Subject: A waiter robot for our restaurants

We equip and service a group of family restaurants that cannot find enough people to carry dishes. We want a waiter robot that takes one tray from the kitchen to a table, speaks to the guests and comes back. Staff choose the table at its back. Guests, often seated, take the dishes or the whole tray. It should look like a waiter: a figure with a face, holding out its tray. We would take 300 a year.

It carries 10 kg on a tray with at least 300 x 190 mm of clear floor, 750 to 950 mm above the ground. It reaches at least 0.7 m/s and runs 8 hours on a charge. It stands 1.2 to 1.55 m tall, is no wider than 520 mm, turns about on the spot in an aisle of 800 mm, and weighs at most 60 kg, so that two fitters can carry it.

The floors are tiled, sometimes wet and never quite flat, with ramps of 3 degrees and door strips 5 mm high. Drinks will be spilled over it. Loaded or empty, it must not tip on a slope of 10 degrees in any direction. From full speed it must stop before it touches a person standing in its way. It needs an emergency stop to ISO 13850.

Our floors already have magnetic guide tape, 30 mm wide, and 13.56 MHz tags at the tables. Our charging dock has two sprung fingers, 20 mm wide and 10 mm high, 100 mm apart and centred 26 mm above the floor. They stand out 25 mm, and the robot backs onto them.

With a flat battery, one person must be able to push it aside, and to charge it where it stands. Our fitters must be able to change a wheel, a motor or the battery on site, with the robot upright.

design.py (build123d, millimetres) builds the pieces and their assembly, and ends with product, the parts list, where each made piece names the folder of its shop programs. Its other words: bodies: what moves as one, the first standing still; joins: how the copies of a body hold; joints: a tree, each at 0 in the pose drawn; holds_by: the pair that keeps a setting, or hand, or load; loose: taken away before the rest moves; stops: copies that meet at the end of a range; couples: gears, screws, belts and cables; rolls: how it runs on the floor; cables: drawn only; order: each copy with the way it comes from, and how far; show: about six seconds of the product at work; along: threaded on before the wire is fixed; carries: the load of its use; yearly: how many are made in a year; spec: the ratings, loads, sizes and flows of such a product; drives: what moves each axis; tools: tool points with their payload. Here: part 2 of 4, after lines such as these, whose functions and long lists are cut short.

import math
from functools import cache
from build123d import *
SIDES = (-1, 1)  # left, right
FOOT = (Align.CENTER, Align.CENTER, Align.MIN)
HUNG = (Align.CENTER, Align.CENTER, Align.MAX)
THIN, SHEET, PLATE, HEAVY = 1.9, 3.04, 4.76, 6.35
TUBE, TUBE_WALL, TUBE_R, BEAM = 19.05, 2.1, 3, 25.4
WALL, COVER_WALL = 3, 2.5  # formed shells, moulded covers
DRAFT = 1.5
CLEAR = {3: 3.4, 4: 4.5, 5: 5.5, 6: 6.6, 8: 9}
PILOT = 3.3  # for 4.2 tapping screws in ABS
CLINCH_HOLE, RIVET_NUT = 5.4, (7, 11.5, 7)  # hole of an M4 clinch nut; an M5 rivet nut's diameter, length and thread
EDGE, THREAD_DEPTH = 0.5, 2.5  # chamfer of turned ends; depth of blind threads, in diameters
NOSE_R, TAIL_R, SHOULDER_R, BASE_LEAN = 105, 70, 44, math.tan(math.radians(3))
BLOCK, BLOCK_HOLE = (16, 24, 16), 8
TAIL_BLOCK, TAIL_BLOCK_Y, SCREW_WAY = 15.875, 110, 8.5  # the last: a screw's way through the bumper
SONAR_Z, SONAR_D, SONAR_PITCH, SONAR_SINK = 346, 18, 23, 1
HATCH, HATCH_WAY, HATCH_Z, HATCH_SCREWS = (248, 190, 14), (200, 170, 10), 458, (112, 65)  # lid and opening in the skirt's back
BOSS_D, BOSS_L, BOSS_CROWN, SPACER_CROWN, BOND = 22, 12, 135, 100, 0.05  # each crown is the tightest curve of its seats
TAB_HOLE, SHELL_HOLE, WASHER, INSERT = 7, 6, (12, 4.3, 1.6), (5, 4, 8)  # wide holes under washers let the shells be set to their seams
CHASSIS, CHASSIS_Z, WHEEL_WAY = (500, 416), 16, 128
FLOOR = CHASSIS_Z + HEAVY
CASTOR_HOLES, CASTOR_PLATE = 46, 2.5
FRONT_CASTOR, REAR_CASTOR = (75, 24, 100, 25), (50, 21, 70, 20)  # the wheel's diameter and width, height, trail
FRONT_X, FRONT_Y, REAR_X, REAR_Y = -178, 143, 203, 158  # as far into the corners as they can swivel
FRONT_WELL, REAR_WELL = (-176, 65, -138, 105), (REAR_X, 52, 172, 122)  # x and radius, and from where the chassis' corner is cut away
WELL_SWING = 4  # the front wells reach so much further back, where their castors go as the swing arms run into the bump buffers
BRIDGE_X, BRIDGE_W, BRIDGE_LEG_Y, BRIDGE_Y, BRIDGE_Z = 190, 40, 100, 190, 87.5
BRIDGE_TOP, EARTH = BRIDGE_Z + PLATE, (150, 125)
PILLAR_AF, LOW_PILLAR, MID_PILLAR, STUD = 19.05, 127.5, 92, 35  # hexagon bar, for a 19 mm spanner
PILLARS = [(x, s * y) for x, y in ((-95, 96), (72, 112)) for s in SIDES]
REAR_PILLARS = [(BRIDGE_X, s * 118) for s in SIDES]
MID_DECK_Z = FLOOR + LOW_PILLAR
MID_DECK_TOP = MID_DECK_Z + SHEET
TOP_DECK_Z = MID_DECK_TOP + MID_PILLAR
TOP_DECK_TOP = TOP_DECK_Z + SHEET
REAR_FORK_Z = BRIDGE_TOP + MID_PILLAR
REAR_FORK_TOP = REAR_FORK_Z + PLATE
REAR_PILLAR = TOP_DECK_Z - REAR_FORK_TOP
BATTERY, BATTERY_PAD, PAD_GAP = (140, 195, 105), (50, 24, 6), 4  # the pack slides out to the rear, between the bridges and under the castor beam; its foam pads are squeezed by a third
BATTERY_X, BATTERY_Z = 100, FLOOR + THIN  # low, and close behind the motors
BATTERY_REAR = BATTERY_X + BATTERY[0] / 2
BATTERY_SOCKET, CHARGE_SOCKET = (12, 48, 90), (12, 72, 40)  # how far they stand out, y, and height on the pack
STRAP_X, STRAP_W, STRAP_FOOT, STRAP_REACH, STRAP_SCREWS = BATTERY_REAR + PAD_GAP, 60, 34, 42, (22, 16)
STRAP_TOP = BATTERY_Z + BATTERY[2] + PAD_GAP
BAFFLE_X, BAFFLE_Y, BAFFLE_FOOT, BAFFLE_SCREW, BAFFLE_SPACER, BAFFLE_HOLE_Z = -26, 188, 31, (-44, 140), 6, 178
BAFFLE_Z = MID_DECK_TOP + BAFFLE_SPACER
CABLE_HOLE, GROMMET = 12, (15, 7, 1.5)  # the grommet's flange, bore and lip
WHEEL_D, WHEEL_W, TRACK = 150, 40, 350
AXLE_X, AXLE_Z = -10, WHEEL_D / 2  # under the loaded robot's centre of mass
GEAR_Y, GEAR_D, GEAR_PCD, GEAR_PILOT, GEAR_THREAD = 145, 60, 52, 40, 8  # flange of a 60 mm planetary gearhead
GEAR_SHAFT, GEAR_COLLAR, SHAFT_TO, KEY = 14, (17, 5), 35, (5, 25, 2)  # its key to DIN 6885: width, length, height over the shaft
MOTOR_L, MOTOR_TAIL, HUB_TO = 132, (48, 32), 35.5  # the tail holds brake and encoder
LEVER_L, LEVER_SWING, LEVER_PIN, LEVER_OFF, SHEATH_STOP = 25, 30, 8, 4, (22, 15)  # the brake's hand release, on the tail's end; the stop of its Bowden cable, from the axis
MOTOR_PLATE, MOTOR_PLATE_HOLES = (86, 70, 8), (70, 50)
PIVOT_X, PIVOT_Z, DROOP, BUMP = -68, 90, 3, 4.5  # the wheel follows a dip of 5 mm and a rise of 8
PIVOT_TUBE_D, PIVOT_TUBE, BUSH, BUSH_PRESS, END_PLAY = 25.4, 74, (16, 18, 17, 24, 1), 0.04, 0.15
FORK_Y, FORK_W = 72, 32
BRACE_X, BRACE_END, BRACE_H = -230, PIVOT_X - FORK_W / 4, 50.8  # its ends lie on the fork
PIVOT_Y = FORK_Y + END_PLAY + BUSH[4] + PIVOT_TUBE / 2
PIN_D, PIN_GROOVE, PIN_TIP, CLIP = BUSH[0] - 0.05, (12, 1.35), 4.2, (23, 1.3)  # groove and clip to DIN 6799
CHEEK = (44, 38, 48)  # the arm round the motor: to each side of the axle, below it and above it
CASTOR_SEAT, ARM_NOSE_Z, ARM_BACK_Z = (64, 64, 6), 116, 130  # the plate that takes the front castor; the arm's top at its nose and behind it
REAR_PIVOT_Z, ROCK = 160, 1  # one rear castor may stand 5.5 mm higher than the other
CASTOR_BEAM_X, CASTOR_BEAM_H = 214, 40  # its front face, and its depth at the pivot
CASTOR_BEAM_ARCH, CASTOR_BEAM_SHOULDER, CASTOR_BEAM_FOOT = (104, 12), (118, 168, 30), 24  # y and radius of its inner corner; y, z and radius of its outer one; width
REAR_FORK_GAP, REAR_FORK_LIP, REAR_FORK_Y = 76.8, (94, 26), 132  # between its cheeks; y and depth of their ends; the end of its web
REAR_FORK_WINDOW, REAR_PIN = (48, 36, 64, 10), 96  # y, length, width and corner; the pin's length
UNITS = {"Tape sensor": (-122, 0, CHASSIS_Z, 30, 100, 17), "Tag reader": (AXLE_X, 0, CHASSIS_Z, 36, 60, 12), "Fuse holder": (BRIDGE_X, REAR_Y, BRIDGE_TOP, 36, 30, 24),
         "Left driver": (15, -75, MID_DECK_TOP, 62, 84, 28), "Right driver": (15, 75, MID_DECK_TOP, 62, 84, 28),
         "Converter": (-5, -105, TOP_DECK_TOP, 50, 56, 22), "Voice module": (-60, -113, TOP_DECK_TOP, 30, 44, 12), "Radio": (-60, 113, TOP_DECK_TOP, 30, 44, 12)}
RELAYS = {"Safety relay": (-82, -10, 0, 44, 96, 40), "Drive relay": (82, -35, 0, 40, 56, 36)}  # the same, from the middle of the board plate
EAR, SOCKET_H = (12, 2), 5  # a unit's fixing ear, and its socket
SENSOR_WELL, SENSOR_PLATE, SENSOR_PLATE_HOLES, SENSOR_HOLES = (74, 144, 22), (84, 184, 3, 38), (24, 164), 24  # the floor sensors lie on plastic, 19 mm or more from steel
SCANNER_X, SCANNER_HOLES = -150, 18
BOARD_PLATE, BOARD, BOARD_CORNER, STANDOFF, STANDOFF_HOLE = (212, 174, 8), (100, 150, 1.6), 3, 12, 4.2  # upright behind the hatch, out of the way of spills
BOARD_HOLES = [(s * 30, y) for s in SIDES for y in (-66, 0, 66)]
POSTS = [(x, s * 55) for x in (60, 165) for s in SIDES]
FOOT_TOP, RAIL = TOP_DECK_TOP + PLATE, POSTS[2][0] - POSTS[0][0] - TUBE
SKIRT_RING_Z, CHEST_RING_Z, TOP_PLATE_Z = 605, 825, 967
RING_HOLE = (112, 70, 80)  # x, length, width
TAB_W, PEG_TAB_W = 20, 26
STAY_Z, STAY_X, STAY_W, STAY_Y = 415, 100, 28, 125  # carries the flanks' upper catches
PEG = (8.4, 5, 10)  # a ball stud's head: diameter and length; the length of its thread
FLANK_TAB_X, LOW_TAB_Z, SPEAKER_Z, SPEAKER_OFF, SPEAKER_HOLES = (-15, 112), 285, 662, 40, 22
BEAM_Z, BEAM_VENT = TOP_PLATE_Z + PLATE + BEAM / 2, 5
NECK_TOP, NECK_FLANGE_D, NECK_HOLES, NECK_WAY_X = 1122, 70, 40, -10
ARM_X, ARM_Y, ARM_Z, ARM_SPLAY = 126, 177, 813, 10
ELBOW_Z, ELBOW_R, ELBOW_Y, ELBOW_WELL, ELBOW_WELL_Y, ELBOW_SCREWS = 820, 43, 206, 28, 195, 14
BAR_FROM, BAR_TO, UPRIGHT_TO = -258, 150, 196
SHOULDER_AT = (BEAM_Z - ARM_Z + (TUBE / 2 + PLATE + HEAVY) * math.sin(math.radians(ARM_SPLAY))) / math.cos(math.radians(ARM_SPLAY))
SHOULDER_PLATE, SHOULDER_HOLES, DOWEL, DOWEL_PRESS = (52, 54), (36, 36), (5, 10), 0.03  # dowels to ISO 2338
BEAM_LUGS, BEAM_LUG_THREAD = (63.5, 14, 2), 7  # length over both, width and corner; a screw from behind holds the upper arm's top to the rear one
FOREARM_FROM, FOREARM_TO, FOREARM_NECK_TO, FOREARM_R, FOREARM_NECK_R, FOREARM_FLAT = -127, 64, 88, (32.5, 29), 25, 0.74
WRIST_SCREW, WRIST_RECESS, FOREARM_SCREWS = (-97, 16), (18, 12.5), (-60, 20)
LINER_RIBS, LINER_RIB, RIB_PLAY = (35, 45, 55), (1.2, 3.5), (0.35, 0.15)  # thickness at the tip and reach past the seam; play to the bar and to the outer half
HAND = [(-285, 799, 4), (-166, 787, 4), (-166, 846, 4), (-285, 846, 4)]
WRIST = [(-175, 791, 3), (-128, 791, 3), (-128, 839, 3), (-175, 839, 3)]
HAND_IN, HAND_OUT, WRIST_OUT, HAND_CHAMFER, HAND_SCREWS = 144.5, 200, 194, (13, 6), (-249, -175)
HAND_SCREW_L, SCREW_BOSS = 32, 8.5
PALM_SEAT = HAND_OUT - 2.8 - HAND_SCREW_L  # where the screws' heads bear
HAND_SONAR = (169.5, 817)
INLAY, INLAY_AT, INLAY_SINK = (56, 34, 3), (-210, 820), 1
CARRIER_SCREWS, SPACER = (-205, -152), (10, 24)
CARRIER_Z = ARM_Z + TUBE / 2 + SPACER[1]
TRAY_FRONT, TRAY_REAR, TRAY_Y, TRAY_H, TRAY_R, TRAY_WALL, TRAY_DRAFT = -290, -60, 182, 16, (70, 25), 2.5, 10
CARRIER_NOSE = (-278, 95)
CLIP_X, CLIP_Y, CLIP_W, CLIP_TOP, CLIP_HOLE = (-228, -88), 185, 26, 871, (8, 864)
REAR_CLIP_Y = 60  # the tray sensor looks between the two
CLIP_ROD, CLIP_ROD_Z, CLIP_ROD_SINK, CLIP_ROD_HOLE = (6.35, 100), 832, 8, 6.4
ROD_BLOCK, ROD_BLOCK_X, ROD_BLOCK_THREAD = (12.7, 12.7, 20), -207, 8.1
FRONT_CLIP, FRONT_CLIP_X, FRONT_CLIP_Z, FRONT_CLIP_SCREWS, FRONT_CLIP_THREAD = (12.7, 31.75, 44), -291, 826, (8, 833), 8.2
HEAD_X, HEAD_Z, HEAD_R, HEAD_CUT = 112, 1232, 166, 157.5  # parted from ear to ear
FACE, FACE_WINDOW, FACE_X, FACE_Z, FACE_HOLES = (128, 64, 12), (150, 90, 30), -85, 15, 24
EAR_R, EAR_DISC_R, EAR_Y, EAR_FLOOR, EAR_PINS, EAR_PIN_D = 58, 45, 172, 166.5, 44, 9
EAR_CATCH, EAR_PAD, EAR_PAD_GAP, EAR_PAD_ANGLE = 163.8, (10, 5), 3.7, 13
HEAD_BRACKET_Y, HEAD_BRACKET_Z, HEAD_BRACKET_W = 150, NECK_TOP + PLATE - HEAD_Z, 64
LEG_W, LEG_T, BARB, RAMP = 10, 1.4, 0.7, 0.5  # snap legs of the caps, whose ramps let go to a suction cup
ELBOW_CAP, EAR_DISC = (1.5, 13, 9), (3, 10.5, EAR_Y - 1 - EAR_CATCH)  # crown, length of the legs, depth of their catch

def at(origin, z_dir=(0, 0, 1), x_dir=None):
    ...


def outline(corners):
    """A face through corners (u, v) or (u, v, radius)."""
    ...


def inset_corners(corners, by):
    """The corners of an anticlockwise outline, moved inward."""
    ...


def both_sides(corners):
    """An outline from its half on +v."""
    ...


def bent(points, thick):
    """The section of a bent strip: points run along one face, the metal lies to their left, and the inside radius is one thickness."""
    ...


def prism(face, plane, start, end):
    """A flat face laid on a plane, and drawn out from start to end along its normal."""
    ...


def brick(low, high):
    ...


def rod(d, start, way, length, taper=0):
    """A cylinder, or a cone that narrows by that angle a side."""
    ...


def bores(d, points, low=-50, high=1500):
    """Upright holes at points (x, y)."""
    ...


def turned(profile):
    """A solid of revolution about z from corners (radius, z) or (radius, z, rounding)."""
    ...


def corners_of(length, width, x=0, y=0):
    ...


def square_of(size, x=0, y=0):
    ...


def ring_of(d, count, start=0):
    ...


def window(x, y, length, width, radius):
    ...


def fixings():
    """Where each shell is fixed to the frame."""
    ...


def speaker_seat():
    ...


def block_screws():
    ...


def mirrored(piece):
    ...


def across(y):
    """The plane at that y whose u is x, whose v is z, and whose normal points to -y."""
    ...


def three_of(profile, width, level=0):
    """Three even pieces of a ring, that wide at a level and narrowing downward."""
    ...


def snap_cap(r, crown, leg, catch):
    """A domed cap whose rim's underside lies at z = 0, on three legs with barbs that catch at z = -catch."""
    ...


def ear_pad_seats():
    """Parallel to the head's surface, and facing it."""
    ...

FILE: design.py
def make_ear_ring():
    """Its four pins pass through the head's halves to the head bracket, and two foam pads keep the halves from rattling."""
    rim = lambda r: math.sqrt(HEAD_R ** 2 - r * r) + BOND
    bore = EAR_DISC_R + 0.2
    with BuildPart() as ring:
        add(turned([(0, EAR_FLOOR), (bore - 0.05, EAR_FLOOR), (bore + 0.05, EAR_CATCH), (bore + 1.3, EAR_CATCH), (bore + 1.5, EAR_FLOOR), (EAR_R - 3, rim(EAR_R - 3)),
                    (EAR_R, rim(EAR_R)), (EAR_R, rim(EAR_R) + 1), (bore + 2, EAR_Y), (bore + 0.1, EAR_Y), (bore, EAR_Y - 1), (bore - 2, EAR_Y - 1), (bore - 2.1, EAR_FLOOR + 2), (0, EAR_FLOOR + 2)]))
        add([rod(EAR_PAD[0] + 0.6, (on.origin.X, 0, EAR_FLOOR + 1), (0, 0, -1), 5, DRAFT).split(on, Keep.BOTTOM) for on in ear_pad_seats()])
        for x, y in square_of(EAR_PINS):
            add(rod(EAR_PIN_D, (x, y, EAR_FLOOR), (0, 0, -1), EAR_FLOOR - HEAD_BRACKET_Y, 0.6))
            add(rod(CLEAR[4] + 0.3, (x, y, HEAD_BRACKET_Y), (0, 0, 1), EAR_Y - HEAD_BRACKET_Y, 0.6), mode=Mode.SUBTRACT)
        add(three_of([(bore - 3, EAR_CATCH), (bore, EAR_CATCH), (bore, EAR_Y - 1), (bore - 3, EAR_Y - 1)], LEG_W + 1, EAR_Y), mode=Mode.SUBTRACT)
    return ring.part


def make_ear_disc():
    return snap_cap(EAR_DISC_R, *EAR_DISC)


@cache
def forearm_body(inset=0):
    """Round along x, and flattened across y; the bar's axis is x."""
    (wrist_r, elbow_r), a, b = FOREARM_R, FOREARM_FROM + inset, FOREARM_TO - inset
    neck, way = FOREARM_NECK_R - inset, FOREARM_NECK_R - 4
    start = [(FOREARM_FROM - 1, 0), (FOREARM_FROM - 1, way), (a - 0.1, way)] if inset else [(a - 1, 0)]
    with BuildPart() as body:
        with BuildSketch():
            add(outline([*start, (a + 0.5, wrist_r - inset, 8 - inset), (b - 0.3, elbow_r - inset, 3.5 - inset), (b, neck), (FOREARM_NECK_TO + inset, neck), (FOREARM_NECK_TO + inset + 0.4, 0)]))
        revolve(axis=Axis.X)
    flat = (wrist_r * FOREARM_FLAT - inset) / (wrist_r - inset)
    return body.part.solid().rotate(Axis.X, 90).transform_geometry(Matrix([[1, 0, 0, 0], [0, flat, 0, 0], [0, 0, 1, 0]]))


def forearm_half(bosses, hollows):
    """The half on +y."""
    with BuildPart() as half:
        add(forearm_body())
        add(forearm_body(COVER_WALL).cut(*bosses), mode=Mode.SUBTRACT)
        split(bisect_by=Plane.XZ, keep=Keep.BOTTOM)
        add(hollows, mode=Mode.SUBTRACT)
    return half.part


def wrist_recess():
    return rod(WRIST_RECESS[0], (WRIST_SCREW[0], WRIST_RECESS[1], -WRIST_SCREW[1]), (0, 1, 0), 15, -1)


def forearm_recesses():
    return [rod(10.5, (x, TUBE / 2 + COVER_WALL, 0), (0, 1, 0), 15, -1) for x in FOREARM_SCREWS]


@cache
def make_right_forearm():
    x, z = WRIST_SCREW
    bosses = [rod(WRIST_RECESS[0] + 4, (x, WRIST_RECESS[1] - COVER_WALL, -z), (0, 1, 0), 20, -1), rod(SCREW_BOSS, (x, 0, -z), (0, 1, 0), 12, -1)]
    return forearm_half(bosses, [wrist_recess(), rod(CLEAR[4] + 0.3, (x, -1, -z), (0, 1, 0), 20, 0.6)])


def make_left_forearm():
    return mirrored(make_right_forearm())


def liner_ribs():
    """They straddle the bar. Their tips reach into the outer half, and keep it from turning on its screw."""
    (thickness, reach), edge = LINER_RIB, TUBE / 2 + RIB_PLAY[0]
    with BuildPart() as ribs:
        with BuildSketch(Plane.XZ.offset(reach)):
            with Locations([(x, s * FOREARM_R[1]) for x in LINER_RIBS for s in SIDES]):
                Rectangle(thickness, 2 * (FOREARM_R[1] - edge))
        extrude(amount=-FOREARM_R[1], taper=-0.5)
    return ribs.solids()


def make_forearm_liner():
    """The half toward the body, the same on both arms."""
    x, z = WRIST_SCREW
    bosses = [*[rod(SCREW_BOSS, (x, 0, s * z), (0, 1, 0), 30, -0.6) for s in SIDES], *[rod(14.5, (u, TUBE / 2, 0), (0, 1, 0), 20, -1) for u in FOREARM_SCREWS]]
    holes = [*[rod(PILOT + 0.2, (x, -1, s * z), (0, 1, 0), 18.5, 0.6) for s in SIDES], *[rod(CLEAR[5], (u, 0, 0), (0, 1, 0), 20) for u in FOREARM_SCREWS]]
    ribs = liner_ribs()
    with BuildPart() as liner:
        add(ribs)
        add(forearm_body(COVER_WALL + RIB_PLAY[1]), mode=Mode.INTERSECT)
        add(forearm_half([*bosses, *ribs], forearm_recesses() + holes))
    return liner.part


@cache
def hand_body(inset=0):
    (long, deep), front = HAND_CHAMFER, HAND[0][0]
    with BuildPart() as body:
        for corners, out in ((HAND, HAND_OUT), (WRIST, WRIST_OUT)):
            extrude(across(HAND_IN).location * outline(inset_corners(corners, inset)), out - inset - HAND_IN, dir=(0, 1, 0), taper=1)
        split(bisect_by=Plane((front + long, HAND_OUT, 0), z_dir=(-deep, long, 0)).offset(-inset), keep=Keep.BOTTOM)
    return body.part.solid()


def inlay_seat():
    return prism(window(*INLAY_AT, INLAY[0] + 0.4, INLAY[1] + 0.4, 4.2), across(HAND_OUT), -1, INLAY_SINK)


def wrist_notch(grow=0):
    """The way of bar and cable through the wrist's rear wall; u is y and v is z."""
    low, high, top = ARM_Z - TUBE / 2 - 0.5 - grow, ARM_Z + 18 + grow, ARM_Y + TUBE / 2 + 0.5
    return [(HAND_IN - 1, low - 1), (top, low, 2), (top, high, 2), (HAND_IN - 1, high + 1)]


def hand_holes():
    """Drilled after moulding: the sonar's two eyes and the ways of the carrier's spacers."""
    y, z = HAND_SONAR
    return [*[(SONAR_D, Plane((HAND[0][0] + 1, y + s * SONAR_PITCH / 2, z), z_dir=(-1, 0, 0))) for s in SIDES],
            *[(SPACER[0] + 0.5, Plane((x, ARM_Y, top[2][1] - 1), z_dir=(0, 0, 1))) for x, top in zip(CARRIER_SCREWS, (HAND, WRIST))]]


@cache
def hand_moulding():
    bar_face = ARM_Y + TUBE / 2
    with BuildPart() as hand:
        add(hand_body())
        add(hand_body(COVER_WALL).cut(*[rod(SCREW_BOSS, (x, bar_face, ARM_Z), (0, 1, 0), 20, -1) for x in HAND_SCREWS]), mode=Mode.SUBTRACT)
        add([rod(PILOT + 0.1, (x, bar_face, ARM_Z), (0, 1, 0), HAND_OUT - 1.8 - bar_face, 0.6) for x in HAND_SCREWS], mode=Mode.SUBTRACT)
        add(inlay_seat(), mode=Mode.SUBTRACT)
        add(prism(outline(wrist_notch()), Plane.YZ, WRIST[1][0] - 4.5, WRIST[1][0] + 1), mode=Mode.SUBTRACT)
    return hand.part


@cache
def make_right_hand():
    with BuildPart() as hand:
        add(hand_moulding())
        add([rod(d, plane.origin - plane.z_dir * 5, plane.z_dir, 10) for d, plane in hand_holes()], mode=Mode.SUBTRACT)
    return hand.part


def make_left_hand():
    return mirrored(make_right_hand())


def palm_recesses():
    return [rod(9, (x, PALM_SEAT, ARM_Z), (0, -1, 0), 30, -0.6) for x in HAND_SCREWS]


@cache
def make_right_palm():
    """Closes the hand toward the tray; its two sleeves clamp the bar."""
    bar_face = ARM_Y - TUBE / 2
    with BuildPart() as palm:
        for corners in (HAND, WRIST):
            add(prism(outline(corners), across(HAND_IN), 0, COVER_WALL))
        for x in HAND_SCREWS:
            add(rod(13.5, (x, HAND_IN, ARM_Z), (0, 1, 0), PALM_SEAT + 2 - HAND_IN, 0.6))
            add(rod(9, (x, PALM_SEAT, ARM_Z), (0, 1, 0), bar_face - PALM_SEAT, 0.6))
            add(rod(CLEAR[4], (x, HAND_IN, ARM_Z), (0, 1, 0), 30), mode=Mode.SUBTRACT)
        add(palm_recesses(), mode=Mode.SUBTRACT)
    return palm.part


def make_left_palm():
    return mirrored(make_right_palm())


def make_inlay():
    with BuildPart() as inlay:
        with BuildSketch():
            RectangleRounded(INLAY[0], INLAY[1], 4)
        extrude(amount=INLAY[2])
    return inlay.part


# ---------------------------------------------------------------- Chassis and decks

def front_castors():
    return [(FRONT_X, s * FRONT_Y) for s in SIDES]


def rear_castors():
    return [(REAR_X, s * REAR_Y) for s in SIDES]


def unit_screws(level, units=UNITS):
    return [(x, y + s * (width + EAR[0]) / 2) for x, y, z, _, width, _ in units.values() if z == level for s in SIDES]


def floor_sensors():
    return [(x, y) for x, y, z, *_ in UNITS.values() if z == CHASSIS_Z]


def sensor_plate_screws():
    return [point for x, y in floor_sensors() for point in corners_of(*SENSOR_PLATE_HOLES, x, y)]


def sensor_holes(x=0):
    return [(x, s * SENSOR_HOLES) for s in SIDES]


def strap_screws():
    return [(STRAP_X + STRAP_SCREWS[0], s * STRAP_SCREWS[1]) for s in SIDES]


def make_chassis():
    with BuildPart() as chassis:
        with BuildSketch(Plane.XY.offset(CHASSIS_Z)):
            Rectangle(*CHASSIS)
            for s in SIDES:
                for (x, r, corner_x, corner_y), y in ((FRONT_WELL, FRONT_Y), (REAR_WELL, REAR_Y)):  # the castors swivel in the corners
                    with Locations((x, s * y)):
                        Circle(r, mode=Mode.SUBTRACT)
                    add(window(corner_x + math.copysign(100, x), s * (corner_y + 100), 200, 200, 0), mode=Mode.SUBTRACT)
                with Locations((FRONT_WELL[0] + WELL_SWING / 2, s * FRONT_Y)):
                    SlotCenterToCenter(WELL_SWING, 2 * FRONT_WELL[1], mode=Mode.SUBTRACT)
                add(window(AXLE_X, s * (TRACK + WHEEL_W) / 2, WHEEL_WAY, 2 * WHEEL_W + 8, 6), mode=Mode.SUBTRACT)  # open to the side, so that the wheel slides off
            for x, y in floor_sensors():
                add(window(x, y, *SENSOR_WELL), mode=Mode.SUBTRACT)
        extrude(amount=HEAVY)
        for d, points in ((CLEAR[8], PILLARS), (5, [EARTH, *strap_screws()]), (CLEAR[4], block_screws()), (4, sensor_plate_screws())):
            add(bores(d, points), mode=Mode.SUBTRACT)
    return chassis.part


def make_sensor_plate():
    """Screwed under the chassis; it holds a floor sensor in the middle of its well."""
    with BuildPart() as plate:
        with BuildSketch():
            RectangleRounded(*SENSOR_PLATE[:2], SENSOR_PLATE[3])
            with Locations(*corners_of(*SENSOR_PLATE_HOLES), *sensor_holes()):
                Circle(CLEAR[4] / 2, mode=Mode.SUBTRACT)
        extrude(amount=SENSOR_PLATE[2])
    return plate.part


def make_bridge():
    """Carries the pillars of one rear corner and stops the castor beam; the right one also carries the fuses."""
    with BuildPart() as bridge:
        with BuildSketch(Plane.YZ):
            add(bent([(BRIDGE_Y, BRIDGE_TOP), (BRIDGE_LEG_Y, BRIDGE_TOP), (BRIDGE_LEG_Y, FLOOR)], PLATE))
        extrude(amount=BRIDGE_W / 2, both=True)
        fillet(bridge.edges().filter_by(Axis.Z).group_by(Axis.Y)[-1], 6)
        for d, points in ((CLEAR[8], REAR_PILLARS[1:]), (4, unit_screws(BRIDGE_TOP))):
            add(bores(d, [(x - BRIDGE_X, y) for x, y in points]), mode=Mode.SUBTRACT)
    return bridge.part


def make_nose_brace():
    """Stiffens the chassis' tongue, which the wells of castors and tape sensor leave narrow, and leads a blow on the nose back into the pivot fork."""
    y = FORK_Y + PLATE
    with BuildPart() as brace:
        with BuildSketch(Plane.XY.offset(FLOOR)):
            add(bent([(BRACE_END, y), (BRACE_X, y), (BRACE_X, -y), (BRACE_END, -y)], PLATE))
        extrude(amount=BRACE_H)
    return brace.part


def tail_block_face():
    return mitre(0, -math.degrees(math.atan(BASE_LEAN)))


def make_tail_block():
    """Welded on the chassis, with its sloping face against the inside of the tail or of a flank."""
    with BuildPart() as block:
        Box(TAIL_BLOCK, TAIL_BLOCK, 2 * BLOCK[0])
        split(bisect_by=tail_block_face())
        add(rod(4, (0, 0, 0), tail_block_face().z_dir, 2 * BLOCK[0]), mode=Mode.SUBTRACT)
    return block.part


def end_threads(length, thread):
    return [rod(thread, (0, 0, z), (0, 0, way), THREAD_DEPTH * thread) for z, way in ((0, 1), (length, -1))]


def pillar(length):
    corner = PILLAR_AF / math.sqrt(3)
    face, edge = PILLAR_AF / 2 - EDGE, corner - PILLAR_AF / 2 + EDGE + 1
    with BuildPart() as bar:
        with BuildSketch():
            RegularPolygon(corner, 6)
        extrude(amount=length)
        add(turned([(0, 0), (face, 0), (face + edge, edge), (face + edge, length - edge), (face, length), (0, length)]), mode=Mode.INTERSECT)
        add(end_threads(length, 8), mode=Mode.SUBTRACT)
    return bar.part


def make_low_pillar():
    return pillar(LOW_PILLAR)


def make_mid_pillar():
    return pillar(MID_PILLAR)


def make_rear_pillar():
    return pillar(REAR_PILLAR)


def baffle_screws():
    return [(BAFFLE_SCREW[0], s * BAFFLE_SCREW[1]) for s in SIDES]


def make_mid_deck():
    """Of steel: it reaches far ahead of its pillars with the scanner, and stops the swing arms."""
    with BuildPart() as deck:
        with BuildSketch(Plane.XY.offset(MID_DECK_Z)):
            add(outline(both_sides([(85, 151, 10), (-52, 151, 6), (-52, 190, 6), (-205, 190, 110)])))
            add(window(14, 0, 56, 30, 8), mode=Mode.SUBTRACT)  # sensor and brake release cables
            add(window(66, 0, 20, 84, 8), mode=Mode.SUBTRACT)  # motor cables
        extrude(amount=SHEET)
        for d, points in ((CLEAR[8], PILLARS), (CLEAR[4], [(SCANNER_X, s * SCANNER_HOLES) for s in SIDES]),
                          (CLINCH_HOLE, unit_screws(MID_DECK_TOP) + baffle_screws())):
            add(bores(d, points), mode=Mode.SUBTRACT)
    return deck.part


def make_baffle():
    """The black wall behind the slot; its foot keeps fingers from the wheels."""
    with BuildPart() as baffle:
        with BuildSketch(Plane.XZ):
            add(bent([(BAFFLE_X - BAFFLE_FOOT, BAFFLE_Z), (BAFFLE_X, BAFFLE_Z), (BAFFLE_X, TOP_DECK_Z - 1)], THIN))
        extrude(amount=BAFFLE_Y, both=True)
        add(bores(CLEAR[4], baffle_screws()), mode=Mode.SUBTRACT)
        add(rod(CABLE_HOLE, (BAFFLE_X - 5, 0, BAFFLE_HOLE_Z), (1, 0, 0), 10), mode=Mode.SUBTRACT)
    return baffle.part


def tab(on, under, thick, hole, off=BOSS_L + BOND, holes=(0,), width=TAB_W, past=TAB_W / 2):
    """A spoke of a level plate, bent at its end to lie parallel to the shell at a seat."""
    out, face = Vector(on.z_dir.X, on.z_dir.Y).normalized(), on.origin - on.z_dir * off
    up = 1 if face.Z > under else -1
    level = under if up > 0 else under + thick
    corner, tip = face + on.y_dir * ((level - face.Z) / on.y_dir.Z), face + on.y_dir * (up * (max(holes) + past))
    plane = Plane((corner.X, corner.Y, 0), x_dir=out, z_dir=out.cross(Vector(0, 0, 1)))
    reach = min((corner - Vector(RING_HOLE[0], 0, level)).dot(out) - 20, 90)
    strip = prism(bent([(-reach, level), (0, level), ((tip - corner).dot(out), tip.Z)][::up], thick), plane, -width / 2, width / 2)
    return strip.cut(*[rod(hole, face + on.y_dir * v + on.z_dir, -on.z_dir, thick + 2) for v in holes])


def tabs(names, under, thick):
    """Front shells are screwed from inside, through the tabs; rear shells from outside, into clinch nuts or, in plate, into threads."""
    return [tab(s, under, thick, TAB_HOLE if "rear" not in name else 4 if thick == PLATE else CLINCH_HOLE) for name in names for s in fixings()[name]]


def peg_tabs(name, under):
    """The flanks' ball studs snap into grommets in these, and their bosses bear on the grommets' flanges."""
    return [tab(s, under, SHEET, CABLE_HOLE, BOSS_L + BOND + GROMMET[2], width=PEG_TAB_W, past=PEG_TAB_W / 2) for s in fixings()[name]]


def make_top_deck():
    with BuildPart() as deck:
        with BuildSketch(Plane.XY.offset(TOP_DECK_Z)):
            add(outline(both_sides([(208, 160, 50), (-152, 160, 55)])))
        extrude(amount=SHEET)
        add(tabs(("skirt front low", "skirt rear low"), TOP_DECK_Z, SHEET) + peg_tabs("flank fore", TOP_DECK_Z) + peg_tabs("flank aft", TOP_DECK_Z))
        add(prism(window(8, 0, 48, 100, 10), Plane.XY, 0, 300), mode=Mode.SUBTRACT)  # cables from the base
        for d, points in ((CLEAR[8], PILLARS + REAR_PILLARS), (CLINCH_HOLE, unit_screws(TOP_DECK_TOP))):
            add(bores(d, points), mode=Mode.SUBTRACT)
    return deck.part


def make_battery_tray():
    """Open to the rear, with a lip ahead of the pack and one on each side."""
    front, side, lip = BATTERY_X - BATTERY[0] / 2 - THIN, BATTERY[1] / 2 + 0.7 + THIN, FLOOR + 18
    with BuildPart() as tray:
        with BuildSketch(Plane.XZ):
            add(bent([(front, lip), (front, FLOOR), (BATTERY_REAR, FLOOR)], THIN))
        extrude(amount=70, both=True)
        add(prism(bent([(-side, lip), (-side, FLOOR), (side, FLOOR), (side, lip)], THIN), Plane.YZ, BATTERY_X - 10, BATTERY_X + 50))
    return tray.part


def make_battery_strap():
    """Screwed to the chassis behind the pack; it holds the pack forward and down."""
    with BuildPart() as strap:
        with BuildSketch(Plane.XZ):
            add(bent([(STRAP_X - STRAP_REACH, STRAP_TOP), (STRAP_X, STRAP_TOP), (STRAP_X, FLOOR), (STRAP_X + STRAP_FOOT, FLOOR)], SHEET))
        extrude(amount=STRAP_W / 2, both=True)
        add(bores(CLEAR[5], strap_screws()), mode=Mode.SUBTRACT)
    return strap.part


# ---------------------------------------------------------------- Wheel drive

def axle_place(s, station=0):
    """On the wheel axis, with z pointing outward and y up."""
    return at((AXLE_X, s * (GEAR_Y + station), AXLE_Z), (0, s, 0), (-s, 0, 0))


def pivot_place(s, station=0):
    return at((PIVOT_X, s * (PIVOT_Y + station), PIVOT_Z), (0, s, 0), (-s, 0, 0))


@cache
def make_right_swing_arm():
    """A rocker: the motor lies behind its pivot, and the front castor's seat under its nose. The motor enters its window from outside, and leaves the same way."""
    nose, heel, sole = FRONT_X - CASTOR_SEAT[0] / 2 + 6, FRONT_X + CASTOR_SEAT[0] / 2 + 6, FRONT_CASTOR[2] + PLATE
    front, rear, low, top = AXLE_X - CHEEK[0], AXLE_X + CHEEK[0], AXLE_Z - CHEEK[1], AXLE_Z + CHEEK[2]
    with BuildPart() as arm:
        with BuildSketch(across(GEAR_Y)):
            add(outline([(nose, sole), (heel, sole, 10), (front, low, 15), (rear, low, 12), (rear, top, 12), (AXLE_X, top), (PIVOT_X, ARM_BACK_Z, 50), (heel, ARM_BACK_Z, 50), (nose, ARM_NOSE_Z, 5)]))
            with Locations((AXLE_X, AXLE_Z)):
                Circle(GEAR_D / 2 + 0.2, mode=Mode.SUBTRACT)
                with Locations(*corners_of(*MOTOR_PLATE_HOLES)):
                    Circle(5 / 2, mode=Mode.SUBTRACT)
            with Locations((PIVOT_X, PIVOT_Z)):
                Circle(PIVOT_TUBE_D / 2 + 0.15, mode=Mode.SUBTRACT)
        extrude(amount=PLATE)
    return arm.part


def make_left_swing_arm():
    return mirrored(make_right_swing_arm())


def make_castor_seat():
    with BuildPart() as plate:
        with BuildSketch():
            RectangleRounded(*CASTOR_SEAT)
            with Locations(*square_of(CASTOR_HOLES)):
                Circle(5 / 2, mode=Mode.SUBTRACT)
        extrude(amount=PLATE)
    return plate.part


def make_motor_plate():
    with BuildPart() as plate:
        with BuildSketch():
            RectangleRounded(*MOTOR_PLATE)
            Circle(GEAR_PILOT / 2 + 0.1, mode=Mode.SUBTRACT)
            with Locations(*ring_of(GEAR_PCD, 4, 45), *corners_of(*MOTOR_PLATE_HOLES)):
                Circle(CLEAR[5] / 2, mode=Mode.SUBTRACT)
        extrude(amount=PLATE)
    return plate.part


def make_pivot_tube():
    with BuildPart() as tube:
        Cylinder(PIVOT_TUBE_D / 2, PIVOT_TUBE)
        Hole(BUSH[1] / 2)
        chamfer(tube.edges().filter_by(GeomType.CIRCLE).group_by(SortBy.RADIUS)[-1], EDGE)
    return tube.part

def make_pivot_fork():
    """Welded to the chassis, and its two eyes then reamed in one line. The pin runs through it, and carries a swing arm on each end."""
    top = PIVOT_Z + FORK_W / 2
    with BuildPart() as fork:
        with BuildSketch(Plane.YZ):
            add(bent([(-FORK_Y, top), (-FORK_Y, FLOOR), (FORK_Y, FLOOR), (FORK_Y, top)], PLATE))
        extrude(amount=FORK_W / 2, both=True)
        fillet(fork.edges().filter_by(Axis.Y).group_by(Axis.Z)[-1], 12)
        add(rod(BUSH[0], (0, -FORK_Y, PIVOT_Z), (0, 1, 0), 2 * FORK_Y), mode=Mode.SUBTRACT)
    return fork.part


def sleeve(outside, bore, length):
    with BuildPart() as ring:
        Cylinder(outside / 2, length, align=FOOT)
        Hole(bore / 2)
    return ring.part


# ---------------------------------------------------------------- Castor beam

def rear_pivot_place(way=1, station=0):
    """On the beam's axis, with z pointing to the front (-1) or the rear (1), and y up."""
    return at((BRIDGE_X + way * station, 0, REAR_PIVOT_Z), (way, 0, 0), (0, way, 0))


def make_castor_beam():
    """An arch over the battery's way, with a castor's seat under each foot. It shares the load evenly between the rear castors."""
    sole, half, foot = REAR_CASTOR[2] + PLATE, CASTOR_BEAM_H / 2, CASTOR_BEAM_FOOT / 2
    arch_y, arch_r = CASTOR_BEAM_ARCH
    with BuildPart() as beam:
        with BuildSketch(Plane.YZ.offset(CASTOR_BEAM_X)):
            add(outline([(0, REAR_PIVOT_Z + half), (half, REAR_PIVOT_Z + half), CASTOR_BEAM_SHOULDER, (REAR_Y + foot, sole), (REAR_Y - foot, sole),
                         (arch_y, REAR_PIVOT_Z - half, arch_r), (0, REAR_PIVOT_Z - half)]))
            mirror(about=Plane.YZ)
            with Locations((0, REAR_PIVOT_Z)):
                Circle(PIVOT_TUBE_D / 2 + 0.15, mode=Mode.SUBTRACT)
        extrude(amount=HEAVY)
    return beam.part


def make_rear_fork():
    """A channel that straddles the castor beam, clamped between the pillars of the rear corners. Its two eyes are reamed in one line."""
    out, flat, eye = REAR_FORK_GAP / 2 + PLATE, REAR_FORK_GAP / 2 - PLATE, FORK_W / 2
    (end, lip), low = REAR_FORK_LIP, REAR_PIVOT_Z - eye
    cheek = [(eye, low, eye), (end, REAR_FORK_TOP - lip, PLATE), (end, REAR_FORK_TOP)]
    with BuildPart() as fork:
        with BuildSketch(Plane.XZ):
            add(bent([(out, low), (out, REAR_FORK_TOP), (-out, REAR_FORK_TOP), (-out, low)], PLATE))
        extrude(amount=end, both=True)
        with BuildSketch(Plane.YZ):
            add(outline([*cheek, *[(-y, *rest) for y, *rest in cheek[::-1]]]))
        extrude(amount=out, both=True, mode=Mode.INTERSECT)
        with BuildSketch(Plane.XY.offset(REAR_FORK_Z)):
            add(outline(both_sides([(flat, end), (eye, REAR_FORK_Y, 10), (-eye, REAR_FORK_Y, 10), (-flat, end)])))
        extrude(amount=PLATE)
        add([prism(window(0, s * REAR_FORK_WINDOW[0], *REAR_FORK_WINDOW[1:]), Plane.XY, REAR_FORK_Z, REAR_FORK_TOP) for s in SIDES], mode=Mode.SUBTRACT)  # the leads of charging socket and tail pass the left one
        add(bores(CLEAR[8], [(0, y) for _, y in REAR_PILLARS]), mode=Mode.SUBTRACT)
        add(rod(BUSH[0], (-out, 0, REAR_PIVOT_Z), (1, 0, 0), 2 * out), mode=Mode.SUBTRACT)
    return fork.part


# ---------------------------------------------------------------- Frame and arm bars

def square_tube(size, length):
    with BuildPart() as tube:
        with BuildSketch():
            RectangleRounded(size, size, TUBE_R)
            RectangleRounded(size - 2 * TUBE_WALL, size - 2 * TUBE_WALL, TUBE_R - TUBE_WALL, mode=Mode.SUBTRACT)
        extrude(amount=length)
    return tube.part


def ring_hole():
    return prism(window(RING_HOLE[0], 0, *RING_HOLE[1:], 15), Plane.XY, 0, 1500)


def post_holes():
    return [prism(window(x, y, TUBE + 0.4, TUBE + 0.4, TUBE_R), Plane.XY, 0, 1500) for x, y in POSTS]


def make_frame_foot():
    with BuildPart() as foot:
        with BuildSketch(Plane.XY.offset(TOP_DECK_TOP)):
            add(outline(both_sides([(205, 133, 12), (172, 133, 12), (130, 84, 20), (90, 127, 12), (56, 127, 12), (42, 66, 12)])))
        extrude(amount=PLATE)
        add(ring_hole(), mode=Mode.SUBTRACT)
        add(bores(CLEAR[8], PILLARS[2:] + REAR_PILLARS), mode=Mode.SUBTRACT)
        add(bores(6.5, POSTS), mode=Mode.SUBTRACT)  # vents of the posts
    return foot.part


def make_post():
    return square_tube(TUBE, TOP_PLATE_Z - FOOT_TOP)


def make_rail():
    """Ties a front and a rear post under the shoulder beam."""
    with BuildPart() as rail:
        add(square_tube(TUBE, RAIL))
        add(rod(BEAM_VENT, (0, 0, RAIL / 2), (0, 1, 0), TUBE), mode=Mode.SUBTRACT)  # vent
    return rail.part


def board_place(off=0):
    """At the middle of the board plate, that far behind the rear posts; z points to the hatch and y up."""
    return at((POSTS[2][0] + TUBE / 2 + off, 0, HATCH_Z - 3), (1, 0, 0), (0, 1, 0))


def make_board_plate():
    with BuildPart() as plate:
        with BuildSketch():
            RectangleRounded(*BOARD_PLATE)
        extrude(amount=THIN)
        add(bores(STANDOFF_HOLE, BOARD_HOLES) + bores(CLINCH_HOLE, unit_screws(0, RELAYS)), mode=Mode.SUBTRACT)
    return plate.part


def make_flank_stay():
    """Welded across the backs of the front posts; it reaches out to the top of each flank."""
    (post_x, post_y), front, rear = POSTS[1], STAY_X - STAY_W / 2, STAY_X + STAY_W / 2
    with BuildPart() as stay:
        with BuildSketch(Plane.XY.offset(STAY_Z)):
            add(outline(both_sides([(rear, STAY_Y), (front - 3, STAY_Y), (front - 3, post_y + 30, 10), (post_x + TUBE / 2, post_y + 15)])))
        extrude(amount=SHEET)
        add(peg_tabs("flank high", STAY_Z))
    return stay.part


def make_skirt_ring():
    with BuildPart() as ring:
        with BuildSketch(Plane.XY.offset(SKIRT_RING_Z)):
            add(outline(both_sides([(188, 105, 25), (-30, 105, 20), (-62, 55, 20)])))
        extrude(amount=THIN)
        add(tabs(("skirt front high", "skirt rear high"), SKIRT_RING_Z, THIN))
        add(tab(speaker_seat(), SKIRT_RING_Z, THIN, CLEAR[4], SPEAKER_OFF, (-SPEAKER_HOLES / 2, SPEAKER_HOLES / 2)))
        add([ring_hole(), *post_holes(), prism(window(0, 0, 66, 100, 15), Plane.XY, SKIRT_RING_Z, SKIRT_RING_Z + THIN)], mode=Mode.SUBTRACT)
    return ring.part


def make_chest_ring():
    with BuildPart() as ring:
        with BuildSketch(Plane.XY.offset(CHEST_RING_Z)):
            add(outline(both_sides([(215, 88, 20), (8, 88, 30)])))
        extrude(amount=THIN)
        add(tabs(("torso front low", "torso rear low"), CHEST_RING_Z, THIN))
        add([ring_hole(), *post_holes()], mode=Mode.SUBTRACT)
    return ring.part


def make_top_plate():
    with BuildPart() as plate:
        with BuildSketch(Plane.XY.offset(TOP_PLATE_Z)):
            add(outline(both_sides([(186, 72, 8), (45, 72, 8)])))
        extrude(amount=PLATE)
        add(tabs(("torso front high", "torso rear high"), TOP_PLATE_Z, PLATE))
        add(prism(window(90, 0, 26, 40, 10), Plane.XY, 0, 1500), mode=Mode.SUBTRACT)  # cables to the head
    return plate.part


def arm_place(s):
    """At the elbow, with z up along the arm's upright and y outward."""
    return Pos(ARM_X, s * ARM_Y, ARM_Z) * Rot(s * ARM_SPLAY, 0, 0) * Rot(0, 0, 90 - 90 * s)


def shoulder_place(s, depth):
    """On the shoulder's axis, that far inside the upright's inner face, with z pointing outward."""
    return arm_place(s) * Pos(0, -TUBE / 2 - depth, SHOULDER_AT) * Rot(-90, 0, 0)


def beam_half():
    """Half the length of the shoulder beam's axis."""
    return shoulder_place(1, PLATE + HEAVY).position.Y


def mitre(z, angle):
    return Plane((0, 0, z), z_dir=(0, -math.sin(math.radians(angle)), math.cos(math.radians(angle))))


def make_beam():
    """Along z, with its short side toward +y."""
    with BuildPart() as beam:
        add(Pos(0, 0, -150) * square_tube(BEAM, 300))
        split(bisect_by=mitre(beam_half(), -ARM_SPLAY), keep=Keep.BOTTOM)
        split(bisect_by=mitre(-beam_half(), ARM_SPLAY))
        add(rod(BEAM_VENT, (0, 0, 0), (0, 1, 0), BEAM), mode=Mode.SUBTRACT)  # vent into the neck
    return beam.part


def shoulder_holes():
    return [(a * SHOULDER_HOLES[0] / 2, b * SHOULDER_HOLES[1] / 2) for a in SIDES for b in SIDES]


def shoulder_dowels():
    return [(s * SHOULDER_HOLES[0] / 2, 0) for s in SIDES]


def shoulder_plate(thick, hole, dowel):
    with BuildPart() as plate:
        with BuildSketch():
            RectangleRounded(*SHOULDER_PLATE, 6)
            with Locations(*shoulder_holes()):
                Circle(hole / 2, mode=Mode.SUBTRACT)
            with Locations(*shoulder_dowels()):
                Circle(dowel / 2, mode=Mode.SUBTRACT)
        extrude(amount=thick)
    return plate.part


def beam_lug_threads():
    """The mouth and the way of each."""
    return [((s * BEAM_LUGS[0] / 2, 0, HEAVY / 2), (-s, 0, 0)) for s in SIDES]


def make_beam_end():
    """Its two lugs reach to the walls of the upper arm's cover. They are tapped alike, so that it serves both sides."""
    with BuildPart() as end:
        add(shoulder_plate(HEAVY, 6, DOWEL[0] - DOWEL_PRESS))
        with BuildSketch():
            RectangleRounded(*BEAM_LUGS)
            Rectangle(*SHOULDER_PLATE, mode=Mode.SUBTRACT)
        extrude(amount=HEAVY)
        add([rod(4, mouth, way, BEAM_LUG_THREAD) for mouth, way in beam_lug_threads()], mode=Mode.SUBTRACT)
        Hole(8 / 2)  # vent
    return end.part


def make_arm_flange():
    return shoulder_plate(PLATE, CLEAR[6], DOWEL[0] + 0.1)


def make_neck():
    return square_tube(TUBE, NECK_TOP - BEAM_Z - BEAM / 2)


def make_neck_flange():
    with BuildPart() as flange:
        Cylinder(NECK_FLANGE_D / 2, PLATE, align=FOOT)
        add(bores(5, square_of(NECK_HOLES)) + bores(CABLE_HOLE, [(NECK_WAY_X, 0)]), mode=Mode.SUBTRACT)
    return flange.part


def upright_from():
    return TUBE / 2 / math.cos(math.radians(ARM_SPLAY))


def make_upright():
    with BuildPart() as tube:
        add(square_tube(TUBE, UPRIGHT_TO))
        split(bisect_by=mitre(upright_from(), -ARM_SPLAY))
    return tube.part


def elbow_screws():
    return [ARM_X + s * ELBOW_SCREWS for s in SIDES]


def bar_holes():
    """(diameter, x, direction, depth). The level ones go through both walls, so that one bar serves both arms."""
    return [*[(RIVET_NUT[0], x, (0, 1, 0), TUBE) for x in (*elbow_screws(), *FOREARM_SCREWS)], *[(CLEAR[4], x, (0, 1, 0), TUBE) for x in HAND_SCREWS],
            *[(RIVET_NUT[0], x, (0, 0, -1), TUBE_WALL) for x in CARRIER_SCREWS]]


def make_arm_bar():
    with BuildPart() as bar:
        add(at((BAR_FROM, 0, 0), (1, 0, 0), (0, 1, 0)) * square_tube(TUBE, BAR_TO - BAR_FROM))
        add([rod(d, Vector(x, 0, 0) - Vector(way) * TUBE, way, TUBE / 2 + depth + 1) for d, x, way, depth in bar_holes()], mode=Mode.SUBTRACT)
    return bar.part


def make_head_bracket():
    """Holds both ears and the face; the origin is the head's centre."""
    base, y = HEAD_BRACKET_Z, HEAD_BRACKET_Y
    with BuildPart() as bracket:
        with BuildSketch(Plane.YZ):
            add(bent([(-y, 32), (-y, -40), (-45, base), (45, base), (y, -40), (y, 32)], THIN))
        extrude(amount=HEAD_BRACKET_W / 2, both=True)
        add(prism(bent([(FACE_X, FACE_Z + FACE_HOLES), (FACE_X, base), (0, base)], THIN), Plane.XZ, -20, 20))
        add(bores(CLEAR[5], square_of(NECK_HOLES), -200, 0) + bores(CABLE_HOLE, [(NECK_WAY_X, 0)], -200, 0), mode=Mode.SUBTRACT)
        add([rod(CLINCH_HOLE, (x, -200, z), (0, 1, 0), 400) for x, z in square_of(EAR_PINS)], mode=Mode.SUBTRACT)
        add([rod(CLEAR[4], (FACE_X - 5, u, v), (1, 0, 0), 10) for u, v in square_of(FACE_HOLES, 0, FACE_Z)], mode=Mode.SUBTRACT)
    return bracket.part


# ---------------------------------------------------------------- Tray carrier

def carrier_screws():
    return [(x, s * ARM_Y) for s in SIDES for x in CARRIER_SCREWS]


def make_carrier():
    (front, rear), y, top, rail = CLIP_X, CLIP_Y + SHEET, CARRIER_Z + SHEET, CLIP_Y - 12
    with BuildPart() as carrier:
        with BuildSketch(Plane.XY.offset(CARRIER_Z)):
            add(outline(both_sides([(rear + CLIP_W / 2, rail), (rear - CLIP_W / 2 - 4, rail, 1.9), (rear - CLIP_W / 2 - 4, y, 3), (front + CLIP_W / 2 + 4, y, 3),
                                    (front + CLIP_W / 2 + 4, rail, 1.9), (front - CLIP_W / 2, rail), (front - CLIP_W / 2, HAND_IN, 10), (*CARRIER_NOSE, 15)])))
        extrude(amount=SHEET)
        for x in CLIP_X:
            add(prism(bent([(-y, CLIP_TOP), (-y, CARRIER_Z), (y, CARRIER_Z), (y, CLIP_TOP)], SHEET), Plane.YZ, x - CLIP_W / 2, x + CLIP_W / 2))
            add(rod(CLIP_HOLE[0], (x, -200, CLIP_HOLE[1]), (0, 1, 0), 400), mode=Mode.SUBTRACT)
        add(prism(bent([(front, top), (FRONT_CLIP_X, top), (FRONT_CLIP_X, FRONT_CLIP_Z)], SHEET), Plane.XZ, -FRONT_CLIP[1] / 2, FRONT_CLIP[1] / 2))
        back = TRAY_REAR + 1 + SHEET
        for s in SIDES:  # the rear clips
            add(prism(bent([(rear, CARRIER_Z), (back, CARRIER_Z), (back, CLIP_TOP - 5)], SHEET), Plane.XZ, s * REAR_CLIP_Y - CLIP_W / 2, s * REAR_CLIP_Y + CLIP_W / 2))
        fillet([e for e in carrier.edges().filter_by(GeomType.LINE) if e.center().Z > CLIP_TOP - 5.1 and abs(e.length - SHEET) < 0.01], 3)  # no sharp corners for the guests
        add([rod(CLEAR[4], (FRONT_CLIP_X - 1, s * FRONT_CLIP_SCREWS[0], FRONT_CLIP_SCREWS[1]), (1, 0, 0), 6) for s in SIDES], mode=Mode.SUBTRACT)
        add(rod(CLEAR[6], (FRONT_CLIP_X - 1, 0, CLIP_ROD_Z), (1, 0, 0), 6), mode=Mode.SUBTRACT)
        add(bores(CLEAR[5], carrier_screws()) + bores(CLEAR[4], [(ROD_BLOCK_X, 0)]), mode=Mode.SUBTRACT)
    return carrier.part


def make_front_clip():
    with BuildPart() as clip:
        Box(*FRONT_CLIP, align=(Align.MAX, Align.CENTER, Align.MIN))
        add([rod(4, (0, s * FRONT_CLIP_SCREWS[0], FRONT_CLIP_SCREWS[1] - FRONT_CLIP_Z), (-1, 0, 0), FRONT_CLIP_THREAD) for s in SIDES], mode=Mode.SUBTRACT)
        add(rod(CLIP_ROD_HOLE, (0, 0, CLIP_ROD_Z - FRONT_CLIP_Z), (-1, 0, 0), CLIP_ROD_SINK), mode=Mode.SUBTRACT)
    return clip.part


def make_clip_rod():
    """Runs back from the front clip under the carrier, and stays it against knocks."""
    return make_puck(*CLIP_ROD)


def make_rod_block():
    with BuildPart() as block:
        Box(*ROD_BLOCK, align=HUNG)
        add(rod(4, (0, 0, 0), (0, 0, -1), ROD_BLOCK_THREAD), mode=Mode.SUBTRACT)
        add(rod(CLIP_ROD_HOLE, (-ROD_BLOCK[0], 0, CLIP_ROD_Z - CARRIER_Z), (1, 0, 0), 2 * ROD_BLOCK[0]), mode=Mode.SUBTRACT)
    return block.part


def make_main_board():
    with BuildPart() as board:
        with BuildSketch():
            RectangleRounded(BOARD[0], BOARD[1], BOARD_CORNER)
            with Locations(*BOARD_HOLES):
                Circle(3.2 / 2, mode=Mode.SUBTRACT)
        extrude(amount=BOARD[2])
    return board.part


# ---------------------------------------------------------------- Bought parts

def screw(d, length, head, key, point=None):
    """head: its outline from the rim of the bearing face to the axis."""
    tip = point or [(0.38 * d, -length), (d / 2, 0.12 * d - length)]
    with BuildPart() as part:
        add(turned([(0, -length), *tip, (d / 2, 0), *head]))
        with BuildSketch(Plane.XY.offset(head[-1][1])):
            RegularPolygon(key / 2, 6, major_radius=False)
        extrude(amount=-0.55 * head[-1][1], mode=Mode.SUBTRACT)
    return part.part


@cache
def make_cap_screw(d, length):
    """ISO 4762"""
    across_head, key = {4: (7, 3), 5: (8.5, 4), 6: (10, 5), 8: (13, 6)}[d]
    return screw(d, length, [(across_head / 2, 0), (across_head / 2, 0.9 * d), (across_head / 2 - 0.1 * d, d), (0, d)], key)


@cache
def make_button_screw(d, length):
    """ISO 7380"""
    across_head, key = {3: (5.7, 2), 4: (7.6, 2.5), 5: (9.5, 3), 6: (10.5, 4), 8: (14, 5)}[d]
    r, h = across_head / 2, 0.55 * d
    return screw(d, length, [(r, 0), (r, 0.15 * h), (0.9 * r, 0.4 * h), (0.45 * r, h), (0, h)], key)


@cache
def make_tapping_screw(length):
    return screw(4.2, length, [(4, 0), (4, 2), (2.6, 3.5), (0, 3.5)], 2.5, [(0.4, -length), (2.1, 3.4 - length)])


def make_stud():
    """ISO 4026, M8; its socket lies at z = 0."""
    with BuildPart() as stud:
        add(turned([(0, -STUD), (3.4, -STUD), (4, 0.6 - STUD), (4, 0), (0, 0)]))
        with BuildSketch():
            RegularPolygon(4 / 2, 6, major_radius=False)
        extrude(amount=-5, mode=Mode.SUBTRACT)
    return stud.part


def make_clinch_nut():
    """M4; the sheet lies under z = 0."""
    with BuildPart() as nut:
        add(turned([(2, -0.9), (CLINCH_HOLE / 2, -0.9), (CLINCH_HOLE / 2, 0), (7.9 / 2, 0), (7.9 / 2, 2), (2, 2)]))
    return nut.part


def make_insert():
    """M4, heat-set; its face lies at z = 0."""
    outside, thread, length = INSERT
    with BuildPart() as insert:
        Cylinder(outside / 2, length, align=HUNG)
        Hole(thread / 2)
    return insert.part


def make_rivet_nut():
    """M5, flush with the wall at z = 0; its knurl and the bulge that is drawn up behind the wall are left out"""
    d, length, thread = RIVET_NUT
    with BuildPart() as nut:
        add(turned([(2.5, -length), (d / 2, -length), (d / 2, 0), (2.9, 0), (2.9, thread - length), (2.5, thread - length)]))
    return nut.part


def make_ball_stud():
    """Its shoulder bears on the boss at z = 0, and its neck lies in the grommet."""
    (head, long, thread), neck, grip = PEG, GROMMET[1] / 2, SHEET + 2 * GROMMET[2]
    with BuildPart() as stud:
        add(turned([(0, -thread), (0.4, -thread), (2.1, 3 - thread), (2.1, 0), (neck, 0), (neck, grip), (head / 2, grip + 0.7), (head / 2, grip + 1.5), (neck - 1, grip + long), (0, grip + long)]))
        with BuildSketch(Plane.XY.offset(grip + long)):
            RegularPolygon(3 / 2, 6, major_radius=False)
        extrude(amount=-3, mode=Mode.SUBTRACT)
    return stud.part


def make_puck(d, height):
    with BuildPart() as puck:
        Cylinder(d / 2, height, align=FOOT)
    return puck.part


def make_dowel():
    with BuildPart() as dowel:
        Cylinder(DOWEL[0] / 2, DOWEL[1], align=FOOT)
        chamfer(dowel.edges().filter_by(GeomType.CIRCLE), EDGE)
    return dowel.part


def make_gearmotor():
    """The gearhead's face lies at z = 0; behind it gearhead, motor, brake and encoder. The wheel runs on the gearhead's own two ball bearings."""
    r, tail_r, tail = GEAR_D / 2, MOTOR_TAIL[0] / 2, MOTOR_TAIL[1] - MOTOR_L
    with BuildPart() as case:
        add(turned([(0, -MOTOR_L), (tail_r, -MOTOR_L, 2), (tail_r, tail), (r - 1, tail, 2), (r - 1, -62), (r, -61), (r, 0), (0, 0)]))
        add(rod(GEAR_PILOT - 0.05, (0, 0, 0), (0, 0, 1), 3))
        add(rod(GEAR_COLLAR[0] + 0.1, (0, 0, -24), (0, 0, 1), 30), mode=Mode.SUBTRACT)
        add(bores(5, ring_of(GEAR_PCD, 4, 45), -GEAR_THREAD, 0), mode=Mode.SUBTRACT)
        add(brick((SHEATH_STOP[0] - 7, SHEATH_STOP[1] - 4, -MOTOR_L - 2 * LEVER_OFF), (SHEATH_STOP[0] + 3.5, SHEATH_STOP[1], 4 - MOTOR_L)))
        add(rod(LEVER_PIN + 0.1, (0, 0, -MOTOR_L), (0, 0, 1), 10), mode=Mode.SUBTRACT)
    return case.part


def make_brake_lever():
    """The gearmotor's hand release: it turns a cam that lifts the brake against its springs."""
    with BuildPart() as lever:
        with BuildSketch(Plane.XY.offset(-MOTOR_L - LEVER_OFF)):
            Circle(LEVER_PIN)
            with Locations(Rot(0, 0, -LEVER_SWING) * Pos(LEVER_L / 2, 0)):
                SlotCenterToCenter(LEVER_L, 7)
        extrude(amount=1.5, both=True)
        add(rod(LEVER_PIN, (0, 0, -MOTOR_L - LEVER_OFF), (0, 0, 1), LEVER_OFF + 9.9))
    return lever.part


def make_gear_shaft():
    r, (collar_d, collar), (wide, long, high) = GEAR_SHAFT / 2 - 0.01, GEAR_COLLAR, KEY
    with BuildPart() as shaft:
        add(turned([(0, -23.9), (collar_d / 2, -23.9), (collar_d / 2, collar), (r, collar), (r, SHAFT_TO - EDGE), (r - EDGE, SHAFT_TO), (0, SHAFT_TO)]))
        add(prism(window(0, (collar + SHAFT_TO) / 2, wide, long, wide / 2), Plane.XZ, -r - high, 1 - r))  # its key
        add(rod(5, (0, 0, SHAFT_TO), (0, 0, -1), THREAD_DEPTH * 5), mode=Mode.SUBTRACT)
    return shaft.part


def make_pivot_pin(grip):
    """With a groove near each end; its middle lies at z = 0."""
    r, (groove, wide), tip = PIN_D / 2, PIN_GROOVE, grip + PIN_TIP
    end = [(r, grip), (groove / 2, grip), (groove / 2, grip + wide), (r, grip + wide), (r, tip - 0.8), (r - 0.8, tip), (0, tip)]
    with BuildPart() as pin:
        add(turned(both_sides(end)))
    return pin.part


def make_e_clip():
    with BuildPart() as clip:
        add(sleeve(CLIP[0], PIN_GROOVE[0], CLIP[1]))
        add(brick((-5.1, -15, 0), (5.1, 0, 2)), mode=Mode.SUBTRACT)
    return clip.part


def make_bush():
    """Its flange's back lies at z = 0."""
    bore, seat, length, flange, thick = BUSH
    outside = seat + BUSH_PRESS
    with BuildPart() as bush:
        add(turned([(bore / 2, thick - length), (outside / 2, thick - length), (outside / 2, 0), (flange / 2, 0), (flange / 2, thick), (bore / 2, thick)]))
    return bush.part


def make_wheel_hub():
    middle, rim, bore, boss = TRACK / 2 - GEAR_Y, WHEEL_D / 2 - 12, GEAR_SHAFT / 2, GEAR_COLLAR[1]
    inner, outer = middle - WHEEL_W / 2, middle + WHEEL_W / 2
    with BuildPart() as hub:
        add(turned([(bore, boss), (15, boss), (15, middle - 3.5), (rim - 5, middle - 3.5), (rim - 5, inner), (rim, inner), (rim, outer), (rim - 5, outer),
                    (rim - 5, middle + 3.5), (15, middle + 3.5), (15, HUB_TO), (bore, HUB_TO)]))
        add(brick((-KEY[0] / 2, 0, boss), (KEY[0] / 2, bore + KEY[2] + 0.3, HUB_TO)), mode=Mode.SUBTRACT)
    return hub.part


def make_tyre():
    inner, r = TRACK / 2 - GEAR_Y - WHEEL_W / 2, WHEEL_D / 2
    with BuildPart() as tyre:
        add(turned([(r - 12, inner), (r, inner, 6), (r, inner + WHEEL_W, 6), (r - 12, inner + WHEEL_W)]))
    return tyre.part


def make_castor_plate(size):
    _, _, top, _ = size
    with BuildPart() as plate:
        with BuildSketch(Plane.XY.offset(top)):
            RectangleRounded(60, 60, 6)
            with Locations(*square_of(CASTOR_HOLES)):
                Circle(CLEAR[5] / 2, mode=Mode.SUBTRACT)
        extrude(amount=-CASTOR_PLATE)
        add(turned([(r, top - under) for r, under in ((0, 16), (8, 16), (8, 13.1), (5, 13.1), (5, 9.9), (20, 9.9), (20, CASTOR_PLATE), (0, CASTOR_PLATE))]))  # race and king pin
    return plate.part


def make_castor_fork(size):
    d, width, top, trail = size
    with BuildPart() as fork:
        add(rod(44, (0, 0, top - 13), (0, 0, 1), 3))
        for s in SIDES:
            leg = s * (width + 3) / 2
            add(prism(outline([(-15, top - 12), (trail - 6, d / 2 - 9, 6), (trail + 11, d / 2 - 5, 6), (15, top - 12)]), Plane.XZ, leg - 1.25, leg + 1.25))
        add(rod(6, (trail, -width / 2 - 2.5, d / 2), (0, 1, 0), width + 5))
        add(bores(10.1, [(0, 0)], top - 15, top - 8), mode=Mode.SUBTRACT)
    return fork.part


def make_castor_wheel(size):
    d, width, _, _ = size
    with BuildPart() as wheel:
        add(turned([(3.05, -width / 2), (d / 2, -width / 2, 4), (d / 2, width / 2, 4), (3.05, width / 2)]))
    return wheel.part


def make_unit(name):
    """A cased unit with two fixing ears, and a row of keyed sockets on top."""
    length, width, height = (UNITS | RELAYS)[name][3:]
    with BuildPart() as unit:
        Box(length, width, height, align=FOOT)
        Box(EAR[0] + 4, width + 2 * EAR[0], EAR[1], align=FOOT)
        Box(0.85 * length, 12, height + SOCKET_H, align=FOOT)
        add(bores(CLEAR[4], [(0, s * (width + EAR[0]) / 2) for s in SIDES]), mode=Mode.SUBTRACT)
    return unit.part


def make_floor_sensor(name):
    """It looks through its underside, which has two threads."""
    length, width, height = UNITS[name][3:]
    with BuildPart() as sensor:
        add(make_slab(length, width, height, sensor_holes()))
        Box(0.85 * length, 12, height + SOCKET_H, align=FOOT)
    return sensor.part


def make_scanner():
    with BuildPart() as scanner:
        Box(50, 50, 36, align=FOOT)
        add(turned([(0, 36), (23, 36), (21, 70, 4), (0, 70)]))
        add(rod(12, (25, 0, BAFFLE_HOLE_Z - MID_DECK_TOP), (1, 0, 0), 6))
        add(bores(4, [(0, s * SCANNER_HOLES) for s in SIDES], 0, 9), mode=Mode.SUBTRACT)
    return scanner.part


def make_battery():
    with BuildPart() as battery:
        Box(*BATTERY, align=FOOT)
        fillet(battery.edges(), 4)
        for (out, y, z), side in ((BATTERY_SOCKET, 20), (CHARGE_SOCKET, 10)):  # for the power lead and the charging lead, and for the two contacts
            with Locations(*[((BATTERY[0] + out) / 2, s * y, z) for s in SIDES]):
                Box(out, side + 4, side)
    return battery.part


def make_slab(length, width, height, holes=()):
    with BuildPart() as slab:
        with BuildSketch():
            RectangleRounded(length, width, min(length, width) / 10)
        extrude(amount=height)
        if holes:
            add(bores(4, holes, 0, 8), mode=Mode.SUBTRACT)
    return slab.part


def make_face_display():
    """Its back lies at z = 0; the dots stand behind a raised rim."""
    with BuildPart() as display:
        add(make_slab(*FACE, square_of(FACE_HOLES)))
        with BuildSketch(Plane.XY.offset(FACE[2])):
            RectangleRounded(FACE[0] - 6, FACE[1] - 6, 3)
        extrude(amount=-1, mode=Mode.SUBTRACT)
    return display.part
